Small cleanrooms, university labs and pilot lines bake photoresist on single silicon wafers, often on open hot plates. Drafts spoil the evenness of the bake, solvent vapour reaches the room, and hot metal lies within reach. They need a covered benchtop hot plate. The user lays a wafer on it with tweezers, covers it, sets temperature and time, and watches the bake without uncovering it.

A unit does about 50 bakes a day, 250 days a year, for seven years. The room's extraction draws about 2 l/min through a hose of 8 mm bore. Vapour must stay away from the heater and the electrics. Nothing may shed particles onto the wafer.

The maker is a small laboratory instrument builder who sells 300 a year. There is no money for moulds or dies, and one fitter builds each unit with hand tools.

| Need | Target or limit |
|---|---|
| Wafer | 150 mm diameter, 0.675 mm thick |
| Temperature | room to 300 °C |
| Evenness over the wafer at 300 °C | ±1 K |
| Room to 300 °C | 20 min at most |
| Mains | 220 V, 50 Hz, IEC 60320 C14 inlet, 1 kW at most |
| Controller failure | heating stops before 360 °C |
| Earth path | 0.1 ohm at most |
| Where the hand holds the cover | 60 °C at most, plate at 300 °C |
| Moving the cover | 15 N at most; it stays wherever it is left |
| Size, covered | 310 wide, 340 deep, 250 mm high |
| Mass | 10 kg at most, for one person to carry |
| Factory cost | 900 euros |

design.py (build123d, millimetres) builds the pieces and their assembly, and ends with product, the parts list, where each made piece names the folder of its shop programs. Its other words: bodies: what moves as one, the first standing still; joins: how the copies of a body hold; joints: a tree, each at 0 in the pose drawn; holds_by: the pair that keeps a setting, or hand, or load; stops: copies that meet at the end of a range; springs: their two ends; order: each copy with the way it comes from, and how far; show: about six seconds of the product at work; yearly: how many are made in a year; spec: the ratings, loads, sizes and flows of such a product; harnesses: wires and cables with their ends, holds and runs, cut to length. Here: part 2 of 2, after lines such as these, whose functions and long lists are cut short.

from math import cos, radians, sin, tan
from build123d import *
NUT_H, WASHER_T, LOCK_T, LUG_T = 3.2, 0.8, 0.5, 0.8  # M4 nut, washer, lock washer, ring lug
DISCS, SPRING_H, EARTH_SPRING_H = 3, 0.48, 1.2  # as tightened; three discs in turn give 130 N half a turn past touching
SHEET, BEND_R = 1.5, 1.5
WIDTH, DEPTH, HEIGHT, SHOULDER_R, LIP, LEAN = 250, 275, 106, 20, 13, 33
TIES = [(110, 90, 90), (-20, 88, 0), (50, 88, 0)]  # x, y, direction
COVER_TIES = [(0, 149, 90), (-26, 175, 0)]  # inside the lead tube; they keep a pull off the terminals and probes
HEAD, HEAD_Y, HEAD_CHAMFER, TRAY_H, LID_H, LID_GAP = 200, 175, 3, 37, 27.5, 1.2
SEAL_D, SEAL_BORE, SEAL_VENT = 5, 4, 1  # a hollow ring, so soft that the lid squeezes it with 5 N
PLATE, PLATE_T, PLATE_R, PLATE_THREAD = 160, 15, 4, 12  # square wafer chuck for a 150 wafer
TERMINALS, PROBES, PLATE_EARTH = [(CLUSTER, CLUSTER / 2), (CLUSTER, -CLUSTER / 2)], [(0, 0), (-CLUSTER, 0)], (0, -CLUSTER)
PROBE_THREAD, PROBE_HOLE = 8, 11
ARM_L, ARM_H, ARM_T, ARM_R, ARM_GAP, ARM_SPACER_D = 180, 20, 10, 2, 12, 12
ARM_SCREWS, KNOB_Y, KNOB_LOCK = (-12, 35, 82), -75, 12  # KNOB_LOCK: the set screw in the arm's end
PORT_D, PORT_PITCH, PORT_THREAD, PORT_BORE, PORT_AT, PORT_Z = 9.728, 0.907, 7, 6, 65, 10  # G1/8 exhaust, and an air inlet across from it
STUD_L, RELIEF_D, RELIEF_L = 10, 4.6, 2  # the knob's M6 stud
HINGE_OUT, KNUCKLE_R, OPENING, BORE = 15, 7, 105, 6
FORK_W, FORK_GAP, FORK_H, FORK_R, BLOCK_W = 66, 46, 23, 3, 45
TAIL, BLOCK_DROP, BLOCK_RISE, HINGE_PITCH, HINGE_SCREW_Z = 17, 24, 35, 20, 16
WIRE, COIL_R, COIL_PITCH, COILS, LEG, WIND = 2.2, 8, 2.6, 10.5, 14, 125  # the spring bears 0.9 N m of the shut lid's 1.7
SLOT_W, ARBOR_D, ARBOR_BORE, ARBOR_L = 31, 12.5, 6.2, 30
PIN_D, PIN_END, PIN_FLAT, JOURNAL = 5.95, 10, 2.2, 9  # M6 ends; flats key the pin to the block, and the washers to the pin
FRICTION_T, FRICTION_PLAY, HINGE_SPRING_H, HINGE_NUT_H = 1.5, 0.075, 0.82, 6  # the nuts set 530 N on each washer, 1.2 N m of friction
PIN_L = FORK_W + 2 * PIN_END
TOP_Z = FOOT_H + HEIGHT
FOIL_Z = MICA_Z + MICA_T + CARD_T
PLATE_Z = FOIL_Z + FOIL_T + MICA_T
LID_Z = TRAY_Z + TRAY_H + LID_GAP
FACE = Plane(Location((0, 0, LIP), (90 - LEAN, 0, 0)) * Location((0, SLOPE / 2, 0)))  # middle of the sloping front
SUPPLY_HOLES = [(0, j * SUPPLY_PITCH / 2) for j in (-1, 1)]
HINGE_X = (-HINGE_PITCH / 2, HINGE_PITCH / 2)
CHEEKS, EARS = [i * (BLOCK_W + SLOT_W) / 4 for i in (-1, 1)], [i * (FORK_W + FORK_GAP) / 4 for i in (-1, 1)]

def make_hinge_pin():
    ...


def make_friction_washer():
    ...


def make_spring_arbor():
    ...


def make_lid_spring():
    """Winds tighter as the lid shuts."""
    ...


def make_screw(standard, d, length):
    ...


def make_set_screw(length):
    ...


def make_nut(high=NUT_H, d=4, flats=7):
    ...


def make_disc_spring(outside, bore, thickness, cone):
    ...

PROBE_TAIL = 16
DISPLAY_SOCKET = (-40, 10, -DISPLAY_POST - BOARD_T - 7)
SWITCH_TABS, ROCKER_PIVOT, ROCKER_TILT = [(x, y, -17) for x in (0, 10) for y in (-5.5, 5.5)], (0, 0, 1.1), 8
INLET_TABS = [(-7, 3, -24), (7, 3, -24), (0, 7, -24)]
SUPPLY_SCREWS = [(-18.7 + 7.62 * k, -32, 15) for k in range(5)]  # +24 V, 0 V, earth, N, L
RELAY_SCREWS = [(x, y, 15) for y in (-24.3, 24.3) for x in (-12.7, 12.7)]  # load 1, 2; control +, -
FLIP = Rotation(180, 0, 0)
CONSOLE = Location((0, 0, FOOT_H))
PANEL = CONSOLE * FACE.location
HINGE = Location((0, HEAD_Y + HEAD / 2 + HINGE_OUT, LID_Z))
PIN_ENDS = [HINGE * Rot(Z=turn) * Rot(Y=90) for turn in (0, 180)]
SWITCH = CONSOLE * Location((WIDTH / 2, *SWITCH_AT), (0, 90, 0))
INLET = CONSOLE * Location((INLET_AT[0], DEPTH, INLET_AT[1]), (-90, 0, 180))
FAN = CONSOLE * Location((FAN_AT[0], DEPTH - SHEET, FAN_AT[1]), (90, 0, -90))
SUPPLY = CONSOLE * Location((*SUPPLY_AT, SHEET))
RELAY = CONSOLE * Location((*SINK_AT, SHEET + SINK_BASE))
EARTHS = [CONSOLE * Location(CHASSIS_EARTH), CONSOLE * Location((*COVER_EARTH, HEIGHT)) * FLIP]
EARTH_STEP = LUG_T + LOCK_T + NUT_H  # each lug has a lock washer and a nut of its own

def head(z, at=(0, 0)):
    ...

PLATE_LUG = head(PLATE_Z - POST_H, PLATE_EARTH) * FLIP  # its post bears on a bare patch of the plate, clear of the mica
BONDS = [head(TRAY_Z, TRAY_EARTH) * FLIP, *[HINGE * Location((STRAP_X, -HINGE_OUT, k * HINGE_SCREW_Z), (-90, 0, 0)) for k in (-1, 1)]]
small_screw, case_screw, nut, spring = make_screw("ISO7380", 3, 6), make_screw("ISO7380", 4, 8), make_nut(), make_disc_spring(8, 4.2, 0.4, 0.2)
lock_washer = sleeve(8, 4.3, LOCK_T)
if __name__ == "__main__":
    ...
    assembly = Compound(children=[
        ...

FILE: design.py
        *[HINGE * Location((x, -KNUCKLE_R, HINGE_SCREW_Z), (-90, 0, 0)) * make_screw("ISO10642", 5, 16) for x in HINGE_X],  # Fork screw
        PIN_ENDS[0] * make_hinge_pin(),  # Hinge pin-1
        *[HINGE * Pos(x, 0, -PIN_FLAT - 20) * FLIP * make_set_screw(20) for x in CHEEKS],  # Pin screw
        PIN_ENDS[0] * Pos(Z=-ARBOR_L / 2) * make_spring_arbor(),  # Spring arbor-1
        PIN_ENDS[0] * Pos(Z=-COILS * COIL_PITCH / 2) * make_lid_spring(),  # Lid spring-1
        *[at * Pos(Z=FORK_W / 2) * make_friction_washer() for at in PIN_ENDS],  # Friction washer
        *[at * Pos(Z=FORK_W / 2 + FRICTION_T) * make_disc_spring(12.5, 6.2, 0.7, 0.3) for at in PIN_ENDS],  # Hinge spring
        *[at * Pos(Z=FORK_W / 2 + FRICTION_T + HINGE_SPRING_H) * make_nut(HINGE_NUT_H, BORE, 10) for at in PIN_ENDS],  # Hinge nut
        *[at * Pos(Z=LUG_T) * lock_washer for at in BONDS],  # Lock washer
        *[at * Pos(Z=LUG_T + LOCK_T) * case_screw for at in BONDS],  # Bonding screw
    ])


# ---- Product

def copies(name, last, first=1):
    return [f"{name}-{k}" for k in range(first, last + 1)]


def layers(name, stacks):
    return [copies(name, (k + 1) * stacks, k * stacks + 1) for k in range(DISCS)]


def made(name, material, finish, **more):
    return {name: {"folder": name.lower().replace(" ", "_"), "material": material, "finish": finish, **more}}


def bought(name, material, finish, grams, **more):
    return {"bought": name, "material": material, "finish": finish, "grams": grams, **more}


def thread(male, d, pitch, start, end, at=(0, 0)):
    return {"male": male, "d": d, "pitch": pitch, "from": [*at, start], "to": [*at, end]}


def put(what, way=None, travel=45):
    return {"put": [what] if isinstance(what, str) else what, **({"from": way, "travel": travel} if way else {})}


def point(place, at=(0, 0, 0)):
    return list((place * Location(at)).position)


ABOVE, BELOW, RIGHT, LEFT, BEHIND, AHEAD = [0, 0, 1], [0, 0, -1], [1, 0, 0], [-1, 0, 0], [0, 1, 0], [0, -1, 0]
OUTSIDE, INSIDE = list(FACE.z_dir), list(-FACE.z_dir)
ALUMINIUM, STEEL, STAINLESS, TURNED = "aluminium 6061-T6", "steel DC01", "stainless steel 304", "stainless steel 303"
ROCKER_SWITCH = "lit rocker switch with side guards, cut-out 28.5 x 22, 2-pole, 16 A, 250 V"
AXIAL_FAN = "axial fan 60 x 60 x 25, 24 V 2 W, 38 m3/h"
DISC_SPRING = bought("disc spring DIN 2093 A, 8 x 4.2 x 0.4, 210 N, for 600 C", "Inconel 718", "stainless steel", 0.11, flexible=True)
PROBE_SCREW = [thread(True, 6, 1, 0, PROBE_THREAD)]
STANDARD = {
    "ISO7380 M3x4": ["Supply screw"], "ISO7380 M3x6": ["Bezel screw", "Display screw", "Board screw", "Deck screw", "Ring screw"],
    "ISO7380 M4x8": ["Side screw", "Rear screw", "Sink screw", "Bonding screw"], "ISO7380 M4x10": ["Relay screw"], "ISO7380 M4x12": ["Fan screw"], "ISO7380 M5x10": ["Foot screw", "Outrigger screw"],
    "ISO4762 M4x16": ["Clamp screw"], "ISO4762 M4x25": ["Earth screw"], "ISO4762 M4x30": ["Mount screw"], "ISO4762 M4x35": ["Post screw"],
    "ISO10642 M5x16": ["Fork screw"], "ISO4762 M5x25": ["Arm screw"], "ISO10642 M5x40": ["Block screw"], "ISO4026 M4x12": ["Knob screw"], "ISO4026 M4x20": ["Pin screw"],
    "ISO4032 M4": ["Earth nut"], "ISO10511 M4": ["Fan nut"], "ISO7089 M3": ["Supply washer"], "ISO7089 M4": ["Post washer"], "ISO2338 3x8": ["Stop pin"],
    "CLINCH M4": ["Side nut", "Rear nut"], "CLINCH M5": ["Foot nut"], "STUD M4x16": ["Earth stud"],
    "STANDOFF M3x6": ["Display standoff"], "STANDOFF M3x10": ["Board standoff"],
}


def board(ref, **more):
    return {"board": "Control board-1", "ref": ref, **more}


def ends(on, by, place, pins, out):
    spots = {str(k): point(place, at) for k, at in enumerate(pins, 1)}
    return {"on": on, "by": by, "at": [sum(v) / len(v) for v in zip(*spots.values())], "out": out, "pins": spots, **({"row": ABOVE} if "fork" in by else {})}


def lug(stud, level, out):
    """The lowest lug of a stud lies on a patch of the sheet that is masked from the paint."""
    on = f"Earth stud-{stud}" if level else ("Chassis-1", "Cover-1")[stud - 1]
    return {"on": on, "by": "ring M4", "at": point(EARTHS[stud - 1], (0, 0, SHEET + level * EARTH_STEP)), "out": out, "row": (ABOVE, BELOW)[stud - 1]}


def tie(k):
    x, y, turn = TIES[k]
    return {"tie": "Chassis-1", "at": point(CONSOLE, (x, y, SHEET + 4)), "along": BEHIND if turn else RIGHT}


def cover_tie(k, along):
    return {"tie": "Cover-1", "at": point(CONSOLE, (*COVER_TIES[k][:2], HEIGHT - SHEET - 5)), "along": along, "after": IN_COVER}


def bond(k, on, out):
    """A lug on a masked patch of the head."""
    return {"on": on, "by": "ring M4", "at": point(BONDS[k]), "out": out, "row": BEHIND if k else BELOW}


def probe(k, on, pins):
    return ends(on, "lead", head(PLATE_Z - PROBE_TAIL, PROBES[k]), [(0, y) for y in pins], BELOW)


def lead(name, after, start, stop, way, wires, size, amps, **run):
    """Wires that run pin to pin between two ends."""
    return {"name": name, "after": after, "ends": {"a": start, "b": stop}, "runs": [{"via": ["a", *way, "b"], **run}],
            "wires": [[net, f"a.{k}", f"b.{k}", f"{size} {colour}", amps] for k, (net, colour) in enumerate(wires.items(), 1)]}


ON_CHASSIS, ON_HEAD, IN_COVER, EARTH = "Board screw-1", "Bonding screw-1", "Earth nut-6", {"PE": "green-yellow"}
HOT_WIRE = "0.75 mm2 nickel mica glass"  # for 450 C, in glass sleeving
# the leads between cover and chassis let the cover rise by 150; with the switch's spades off, it lies on its left side next to the chassis
HARNESSES = [
    {"name": "Mains", "after": ON_CHASSIS, "holds": {"t": tie(0)},
     "ends": {"inlet": ends("Inlet-1", "spade 6.3", INLET, INLET_TABS[:2], AHEAD), "switch": ends("Switch-1", "spade 6.3", SWITCH, SWITCH_TABS[2:], LEFT)},
     "runs": [["inlet", 175, [108, 180, 68], "t", 240, [60, 35, 32], [15, 50, 42], "switch"]],
     "wires": [["L", "inlet.1", "switch.1", "0.75 mm2 brown", 3.6], ["N", "inlet.2", "switch.2", "0.75 mm2 blue", 3.6]]},
    {"name": "Switched mains", "after": ON_CHASSIS, "holds": {"t1": tie(1), "t2": tie(2)},
     "ends": {"switch": ends("Switch-1", "spade 6.3", SWITCH, SWITCH_TABS[:2], LEFT), "in": board("J7", keyed="white housing"), "out": board("J8"), "load": board("J9"),
              "supply": ends("Power supply-1", "fork M3", SUPPLY, SUPPLY_SCREWS[3:], AHEAD), "relay": ends("Solid state relay-1", "fork M4", RELAY, RELAY_SCREWS[:2], AHEAD)},
     "runs": [["in", 130, [-70, 115, 72], "t1", 72, "t2", 240, [90, 100, 70], [35, 90, 95], [40, 62, 66], "switch"], ["out", 85, "t1"], ["load", 55, "t1"], ["t1", 90, "relay"], ["t2", 75, "supply"]],
     "wires": [["L_SW", "switch.1", "in.1", "0.75 mm2 brown", 3.6], ["N_SW", "switch.2", "in.2", "0.75 mm2 blue", 3.6],
               ["L_SW", "out.1", "supply.2", "0.75 mm2 brown", 0.1], ["N_SW", "out.2", "supply.1", "0.75 mm2 blue", 0.1],
               ["L_LIM", "load.1", "relay.1", "0.75 mm2 brown", 3.5], ["L_HEAT", "load.2", "relay.2", "0.75 mm2 black", 3.5]]},
    {"name": "Heater", "after": "Terminal bush-1", "holds": {"y": {"at": point(head(TOP_Z + 6, (7, 0))), "along": BELOW}, "t": cover_tie(0, AHEAD)},
     "ends": {**{end: {"on": "Heater foil-1", "by": "weld", "at": point(head(FOIL_Z, at)), "out": BELOW} for end, at in zip("ab", TERMINALS)},
              "plug": board("J10", keyed="red housing", fitted_in_place=True)},
     "runs": [{"via": via, "cover": "white sleeve"} for via in (["a", 47, "y"], ["b", 47, "y"], ["y", 37, "t", 280, [0, 105, 112], [-70, 85, 100], [-60, 125, 105], "plug"])],
     "wires": [["N_SW", "plug.1", "a.1", HOT_WIRE + " blue", 3.5], ["L_HEAT", "plug.2", "b.1", HOT_WIRE + " black", 3.5]]},
    # the lug on the plate is bare nickel
    lead("Plate earth", ON_HEAD, {"on": "Earth screw-1", "by": "ring M4", "at": point(PLATE_LUG), "out": [-0.85, 0.5, 0], "row": BELOW},
         lug(2, 0, AHEAD), [160, [-5, 168, 125], [30, 160, 100]], EARTH, HOT_WIRE, 0),
    lead("Tray earth", ON_HEAD, bond(0, "Tray-1", [0.5, -0.85, 0]), lug(2, 1, LEFT), [110, [-3, 182, 125]], EARTH, "0.75 mm2 PTFE", 0),
    lead("Lid earth", "Bonding screw-3", bond(1, "Tray-1", LEFT), bond(2, "Lid-1", LEFT), [80, point(HINGE, (-85, 0, 0))], EARTH, "0.75 mm2 silicone flex", 0),
    lead("Inlet earth", ON_CHASSIS, ends("Inlet-1", "spade 6.3", INLET, INLET_TABS[2:], AHEAD), lug(1, 0, RIGHT), [90], EARTH, "0.75 mm2", 0),
    lead("Supply earth", ON_CHASSIS, ends("Power supply-1", "fork M3", SUPPLY, SUPPLY_SCREWS[2:3], AHEAD), lug(1, 1, AHEAD), [150, [80, 130, 60], [74, 195, 58]], EARTH, "0.75 mm2", 0),
    lead("Cover earth", "Earth nut-3", lug(1, 2, [-0.7, -0.7, 0]), lug(2, 2, RIGHT) | {"after": IN_COVER},
         [380, [55, 205, 75], [45, 120, 85], [100, 115, 105]], EARTH, "0.75 mm2", 0),
    lead("24 V", ON_CHASSIS, ends("Power supply-1", "fork M3", SUPPLY, SUPPLY_SCREWS[:2], AHEAD), board("J1"), [185, [62, 130, 62], [20, 195, 68]],
         {"+24V": "red", "GND": "black"}, "AWG20", 0.4, cover="sleeve"),
    lead("Relay control", ON_CHASSIS, ends("Solid state relay-1", "fork M3", RELAY, RELAY_SCREWS[2:], BEHIND), board("J5"), [95, [-10, 222, 56]],
         {"+24V": "red", "SSR": "white"}, "AWG22", 0.02),
    lead("Fan", ON_CHASSIS, ends("Fan-1", "lead", FAN, [(-1, -30, 2), (1, -30, 2)], LEFT), board("J6"), [65], {"+24V": "red", "GND": "black"}, "AWG26", 0.08),
    lead("Display", IN_COVER, {"on": "Display-1", "by": "JST XH 4", "at": point(PANEL, DISPLAY_SOCKET), "out": INSIDE, "row": RIGHT}, board("J2"), [300, [-35, 130, 85], [-70, 160, 112], [-105, 165, 95]],
         {"+24V": "red", "GND": "black", "TX": "white", "RX": "yellow"}, "AWG24", 0.1, cover="sleeve"),
    {"name": "Probes", "after": "Control probe-1", "holds": {"y": {"at": point(head(TOP_Z + 4, (-6, 0))), "along": BELOW}, "t": cover_tie(1, LEFT)},
     "ends": {"pt": probe(0, "Control probe-1", (-1, 0, 1)), "k": probe(1, "Limit probe-1", (-0.5, 0.5)),
              "rtd": board("J3", fitted_in_place=True), "limiter": board("J4", fitted_in_place=True)},
     "runs": [{"via": via, "cover": "white sleeve"} for via in (["pt", 29.5, "y", 27, "t", 290, [-75, 200, 112], [-50, 245, 100], [-100, 245, 95], "rtd"],
                                                                ["k", 31.5, "y"], ["t", 290, [-85, 195, 112], [-65, 235, 85], [-110, 235, 105], "limiter"])],
     "wires": [[net, start, stop, f"AWG26 glass {colour}", 0.01] for net, start, stop, colour in (
         ("FORCE", "pt.1", "rtd.1", "red"), ("RTD+", "pt.2", "rtd.2", "red"), ("RTD-", "pt.3", "rtd.3", "white"),
         ("TC+", "k.1", "limiter.1", "green"), ("TC-", "k.2", "limiter.2", "white"))]},
]

product = {
    "name": "Benchtop photoresist bake plate",
    "yearly": 300,
    "pieces": {
        **made("Cover", STEEL, "white paint"),
        **made("Front panel", STEEL, "white paint"),
        **made("Chassis", STEEL, "white paint"),
        **made("Outrigger", ALUMINIUM, "grey anodised aluminium"),
        **made("Bezel", ALUMINIUM, "#a0958f anodised aluminium"),
        **made("Display gasket", "foam", "black rubber"),
        **made("Heat sink", "aluminium 6063-T6", "aluminium"),  # sawn from a stock relay profile
        **made("Control board", "FR4", "green plastic"),
        **made("Spacer", TURNED, "stainless steel"),
        **made("Post", TURNED, "stainless steel"),
        **made("Heat shield", STEEL, "white paint"),
        **made("Lead tube", "mild steel S235", "white paint"),
        **made("Tray", ALUMINIUM, "white paint", inside="aluminium"),
        **made("Insulation pad", "ceramic fibre board", "white ceramic"),  # bought pre-fired and rigidised; the plate seal shuts it off from the wafer
        **made("Insulation strip", "ceramic fibre board", "white ceramic"),
        **made("Plate seal", "mica sheet", "#c8bc9c mica", flexible=True),
        **made("Deck", STAINLESS, "stainless steel"),
        **made("Hot plate", ALUMINIUM, "grey anodised aluminium"),
        **made("Top mica", "mica sheet", "#c8bc9c mica"),
        **made("Heater foil", "nichrome", "stainless steel"),  # nickel-chromium 80/20, cut on a carrier film and bonded to the top mica from it
        **made("Mica card", "mica sheet", "#c8bc9c mica"),
        **made("Bottom mica", "mica sheet", "#c8bc9c mica"),
        **made("Backing plate", STAINLESS, "stainless steel"),
        **made("Terminal bush", "ceramic steatite", "white ceramic"),
        **made("Lid", ALUMINIUM, "white paint", inside="aluminium"),  # lid and tray reach about 120 C, the window 170 C, with the plate at 300 C
        **made("Window", "borosilicate glass 3.3", "dark grey glass"),
        **made("Window gasket", "foam", "black rubber"),  # closed-cell silicone sponge for 200 C
        **made("Window collar", "silicone", "black rubber"),
        **made("Window ring", STAINLESS, "stainless steel"),
        **made("Arm", ALUMINIUM, "white paint", threads=[thread(False, 6, 1, 0, ARM_T, (KNOB_Y, 0))]),
        **made("Arm spacer", "PEEK", "#9a9690 plastic"),
        **made("Knob", TURNED, "stainless steel", threads=[thread(True, 6, 1, -RELIEF_L, -STUD_L)]),
        **made("Hinge block", ALUMINIUM, "grey anodised aluminium"),
        **made("Hinge fork", ALUMINIUM, "grey anodised aluminium"),
        **made("Hinge pin", "stainless steel 17-4PH", "stainless steel",  # bar bought aged, H1150
               threads=[thread(True, BORE, 1, i * FORK_W / 2, i * PIN_L / 2) for i in (-1, 1)]),
        **made("Friction washer", "phosphor bronze", "bronze"),
        **made("Spring arbor", "brass C360", "brass"),
        **made("Lid spring", "stainless spring steel 301", "stainless steel"),
        **{name: {"bought": size, "finish": "stainless steel"} for size, names in STANDARD.items() for name in names},
        "Clamp spring": DISC_SPRING,
        "Mount spring": DISC_SPRING,
        "Earth spring": bought("conical spring washer DIN 6796 M4, 9 x 4.3 x 1, for 600 C", "Inconel 718", "stainless steel", 0.4, flexible=True),
        "Ceramic bush": bought("steatite spacer 10 x 4.5 x 10, ground ends", "ceramic steatite", "white ceramic", 1.7),
        "Hinge spring": bought("disc spring DIN 2093 A, 12.5 x 6.2 x 0.7, 660 N", "stainless steel 17-7PH", "stainless steel", 0.51, flexible=True),
        "Hinge nut": bought("all-metal lock nut DIN 980 V M6", STAINLESS, "stainless steel", 2.6, threads=[thread(False, BORE, 1, 0, HINGE_NUT_H)]),
        "Arm washer": bought("PEEK washer M5, 12 x 5.3 x 2", "PEEK", "#9a9690 plastic", 0.24),
        "Lock washer": bought("toothed lock washer DIN 6798 M4", STAINLESS, "stainless steel", 0.1),
        "Exhaust stub": bought("hose barb fitting G1/8, hose 8 mm, straight, stainless", STAINLESS, "stainless steel", 12.5,
                               threads=[thread(True, PORT_D, PORT_PITCH, 0, -PORT_THREAD)]),  # a silicone hose leads 2 l/min to the room's extraction
        "Foot": bought("rubber foot 25 x 20, screw hole M5, 14 kg", "rubber", "black rubber", 9.5),
        "Rear foot": bought("rubber foot 25 x 15, screw hole M5, 14 kg", "rubber", "black rubber", 7.3),
        "Rim gasket": bought("hollow O-ring 227 x 5, spliced from silicone tube 4 x 5, 30 Shore A", "silicone", "#8a3526 rubber", 6, tube=SEAL_D),
        "Grommet": bought("silicone grommet for a 30 mm hole, 30 x 24, 1.5 mm panel", "silicone", "black rubber", 3),
        "Display": bought("5 inch serial touch display module, 854 x 480, active area 110 x 62, 24 V 2 W", "glass", "#1e3566 plastic", 130),
        "Switch": bought(ROCKER_SWITCH, "pa66", "black plastic", 11.2),
        "Rocker": bought(ROCKER_SWITCH, "pc", "#8c1418 plastic", 3.8),
        "Inlet": bought("IEC appliance inlet C14, 10 A, with fuse T5A, snap-in, 1.5 mm panel", "pa66", "black plastic", 18),
        "Power supply": bought("caged switching power supply 24 V 25 W, 78 x 51 x 28", "aluminium", "aluminium", 170,
                               threads=[thread(False, 3, 0.5, 0, 3, at) for at in SUPPLY_HOLES]),
        "Solid state relay": bought("zero-crossing solid state relay 25 A 250 V AC, control 24 V DC", "plastic, potted", "white plastic", 103),
        "Fan": bought(AXIAL_FAN, "pbt", "black plastic", 38),
        "Fan rotor": bought(AXIAL_FAN, "pbt", "dark grey plastic", 26),
        "Control probe": bought("screw-in temperature probe Pt100, M6, 3 leads, 400 C", STAINLESS, "stainless steel", 8, threads=PROBE_SCREW),
        "Limit probe": bought("screw-in thermocouple K, M6, 600 C, for the 320 C cut-out", STAINLESS, "stainless steel", 8, threads=PROBE_SCREW),
        "Wafer": bought("silicon wafer 150 x 0.675", "silicon", "#55506e paint", 27, prop=True),
    },
    "bodies": {
        "console": ["Cover-1"],
        "lid": ["Lid-1", "Window-1", "Window collar-1", "Window ring-1", "Arm-1", "Knob-1", "Hinge fork-1", *copies("Window gasket", 2), *copies("Ring screw", 6),
                *copies("Arm spacer", 3), *copies("Arm washer", 3), *copies("Arm screw", 3), *copies("Fork screw", 2),
                "Knob screw-1", "Exhaust stub-1", "Lock washer-9", "Bonding screw-3"],
        "rocker": ["Rocker-1"],
        "rotor": ["Fan rotor-1"],
    },
    "joins": [
        ["Front panel-1", "Cover-1", "weld"], ["Lead tube-1", "Cover-1", "weld"],  # TIG
        ["Rim gasket-1", "Tray-1", "press"], ["Display gasket-1", "Bezel-1", "glue"],  # self-adhesive foam
        *[[pin, "Hot plate-1", "press"] for pin in copies("Stop pin", 4)], *[[part, "Cover-1", "press"] for part in copies("Rear nut", 3)],
        ["Earth stud-2", "Cover-1", "press"], ["Switch-1", "Cover-1", "snap"],
        ["Grommet-1", "Cover-1", "snap"], ["Inlet-1", "Chassis-1", "snap"], ["Wafer-1", "Hot plate-1", "rests"],
        # hot-pressed with mica cement for 600 C, which fills the gaps between the tracks and shuts the edges
        ["Heater foil-1", "Top mica-1", "glue"], ["Mica card-1", "Heater foil-1", "glue"], ["Bottom mica-1", "Mica card-1", "glue"],
        *[[part, "Front panel-1", "press"] for part in copies("Display standoff", 4)],
        *[[part, "Chassis-1", "press"] for part in ["Earth stud-1", *copies("Side nut", 6), *copies("Foot nut", 6), *copies("Board standoff", 6)]],
    ],
    "joints": [
        # weight less spring shuts it with 0.8 N m at most, so the friction holds the lid wherever it is left; 11 N at the knob moves it
        {"name": "lid", "type": "hinge", "on": "console", "moves": "lid", "at": point(HINGE), "axis": LEFT, "range": [0, OPENING],
         "holds_by": ["Friction washer-1", "Hinge fork-1"]},
        {"name": "power", "type": "hinge", "on": "console", "moves": "rocker", "at": point(SWITCH, ROCKER_PIVOT), "axis": BEHIND, "range": [0, 2 * ROCKER_TILT]},
        {"name": "fan", "type": "hinge", "on": "console", "moves": "rotor", "at": point(FAN), "axis": BEHIND},
    ],
    "stops": [{"joint": "lid", "at": 0, "between": ["Lid-1", "Rim gasket-1"]}, {"joint": "lid", "at": OPENING, "between": ["Hinge fork-1", "Hinge block-1"]}],
    "springs": [{"copy": "Lid spring-1", "from": ["console", point(HINGE, (-COILS * COIL_PITCH / 2, -LEG, -COIL_R))],
                 "to": ["lid", point(HINGE, (COILS * COIL_PITCH / 2, -LEG, COIL_R))]}],
    "order": [
        {"group": "element", "steps": [put("Top mica-1"), *[put(layer, BELOW) for layer in ("Heater foil-1", "Mica card-1", copies("Terminal bush", 2), "Bottom mica-1")]]},
        {"group": "plate", "steps": [put("Hot plate-1"), put(copies("Stop pin", 4), ABOVE), *[put(layer, BELOW) for layer in (
            "@element", "Backing plate-1", *layers("Clamp spring", 8), copies("Clamp screw", 8), ["Control probe-1", "Limit probe-1"])]]},
        {"group": "head", "steps": [
            put("Tray-1"), put("Hinge block-1", BEHIND), put(copies("Block screw", 2), BEHIND),
            *[put(layer, ABOVE, 60) for layer in ("Insulation pad-1", copies("Ceramic bush", 4), copies("Insulation strip", 4), "Plate seal-1", "@plate")],
            *[put(part, BELOW) for part in (*layers("Mount spring", 4), copies("Mount screw", 4), "Post-5", "Earth spring-1", "Earth screw-1",
                                            "Lock washer-7", "Bonding screw-1")],
            put("Deck-1", ABOVE), put(copies("Deck screw", 4), ABOVE), put("Rim gasket-1", ABOVE)]},
        {"group": "lid", "steps": [
            put("Lid-1"), *[put(layer, BELOW) for layer in ("Window gasket-2", "Window collar-1", "Window-1", "Window gasket-1", "Window ring-1", copies("Ring screw", 6))],
            *[put(part, RIGHT) for part in (copies("Arm spacer", 3), "Arm-1", copies("Arm washer", 3), copies("Arm screw", 3), "Knob-1")], put("Knob screw-1", AHEAD),
            put(["Hinge fork-1", "Exhaust stub-1"], BEHIND), put(copies("Fork screw", 2), BEHIND)]},
        {"group": "balance", "steps": [put("Lid spring-1"), put("Spring arbor-1", RIGHT)]},
        {"group": "chassis", "steps": [
            put("Chassis-1"), put(copies("Side nut", 3), RIGHT, 10), put(copies("Side nut", 6, 4), LEFT, 10), put(copies("Foot nut", 6), ABOVE),
            put(["Earth stud-1", *copies("Board standoff", 6)], BELOW), put(copies("Outrigger", 2), BELOW), put(copies("Outrigger screw", 4), BELOW),
            put([*copies("Foot", 2), *copies("Rear foot", 2)], BELOW), put(copies("Foot screw", 4), BELOW),
            *[put(f"{part}-{k}", ABOVE, 20) for k in (1, 2, 3) for part in ("Lock washer", "Earth nut")],
            put(["Fan-1", "Fan rotor-1"], AHEAD), put(copies("Fan nut", 2), ABOVE, 12), put(copies("Fan nut", 4, 3), BELOW, 12),
            put(copies("Fan screw", 4), BEHIND), put("Inlet-1", BEHIND),
            put(["Power supply-1", "Heat sink-1", "Control board-1"], ABOVE, 120), put(copies("Supply washer", 2), BELOW),
            put([*copies("Supply screw", 2), *copies("Sink screw", 2)], BELOW),
            put("Solid state relay-1", ABOVE), put([*copies("Relay screw", 2), *copies("Board screw", 6)], ABOVE)]},
        {"group": "panel", "steps": [put("Front panel-1"), put(copies("Display standoff", 4), OUTSIDE)]},
        put("Cover-1"), put(copies("Rear nut", 3), AHEAD, 10), put(["Earth stud-2", "Lead tube-1"], ABOVE), put("@panel", AHEAD, 90), put("Grommet-1", ABOVE),
        put("Bezel-1", OUTSIDE), *[put(part, INSIDE, 20) for part in (copies("Bezel screw", 4), "Display gasket-1", "Display-1", copies("Display screw", 4))],
        put(["Switch-1", "Rocker-1"], RIGHT),
        *[put(layer, ABOVE) for layer in (copies("Spacer", 4), "Heat shield-1", copies("Post", 4), "@head")],
        *[put(part, BELOW) for part in (copies("Post washer", 4), copies("Post screw", 4))],
        *[put(f"{part}-{k}", BELOW) for k in (4, 5, 6) for part in ("Lock washer", "Earth nut")],
        put("@chassis", BELOW, 130), put(copies("Side screw", 3), LEFT), put(copies("Side screw", 6, 4), RIGHT), put(copies("Rear screw", 3), BEHIND),
        # the lid is pinned standing open, where the spring is nearly slack
        put("Wafer-1", ABOVE), put("@balance", ABOVE), put("@lid", ABOVE), put("Hinge pin-1", LEFT, 100),
        *[put(f"{part}-{k}", way, 12) for part in ("Friction washer", "Hinge spring", "Hinge nut") for k, way in ((1, RIGHT), (2, LEFT))],
        put(copies("Pin screw", 2), BELOW, 25), put(copies("Lock washer", 9, 8), BEHIND), put(copies("Bonding screw", 3, 2), BEHIND),
    ],
    "harnesses": HARNESSES,
    "show": [
        {"move": {"power": 2 * ROCKER_TILT}, "seconds": 0.5}, {"light": True, "seconds": 0.5}, {"move": {"lid": OPENING, "fan": 1440}, "seconds": 2},
        {"move": {"fan": 2160}, "seconds": 1, "steady": True}, {"move": {"lid": 0, "fan": 3600}, "seconds": 2},
    ],
    "spec": {
        "mates": [["Hot plate-1", "wafer chuck 150", point(head(PLATE_Z + PLATE_T)), ABOVE],  # a square plate without lift pins
                  ["Inlet-1", "IEC 60320 C14"], ["Control board-1", "USB type B"], ["Exhaust stub-1", "hose barb 8"]],
        "wafer": 150, "range_c": [25, 300], "volts": 220, "watts": 750, "hot": {"Heater foil-1": 450, "Hot plate-1": 300},
        "meets": ["photoresist solvent vapour"],
        "wetted": ["Hot plate-1", "Deck-1", "Tray-1", "Lid-1", "Window-1", "Window ring-1", "Window gasket-1", "Rim gasket-1",
                   "Plate seal-1", "Exhaust stub-1", *copies("Stop pin", 4), *copies("Deck screw", 4), *copies("Ring screw", 6)],
        "flows": [{"of": "air", "bore": PORT_BORE, "in": point(head(LID_Z + PORT_Z, (4 - HEAD / 2, -PORT_AT))), "out": point(head(LID_Z + PORT_Z, (PORT_AT, HEAD / 2 + 20)))}],
        "size": [275, 335, 219], "grams": 9000,
    },
}
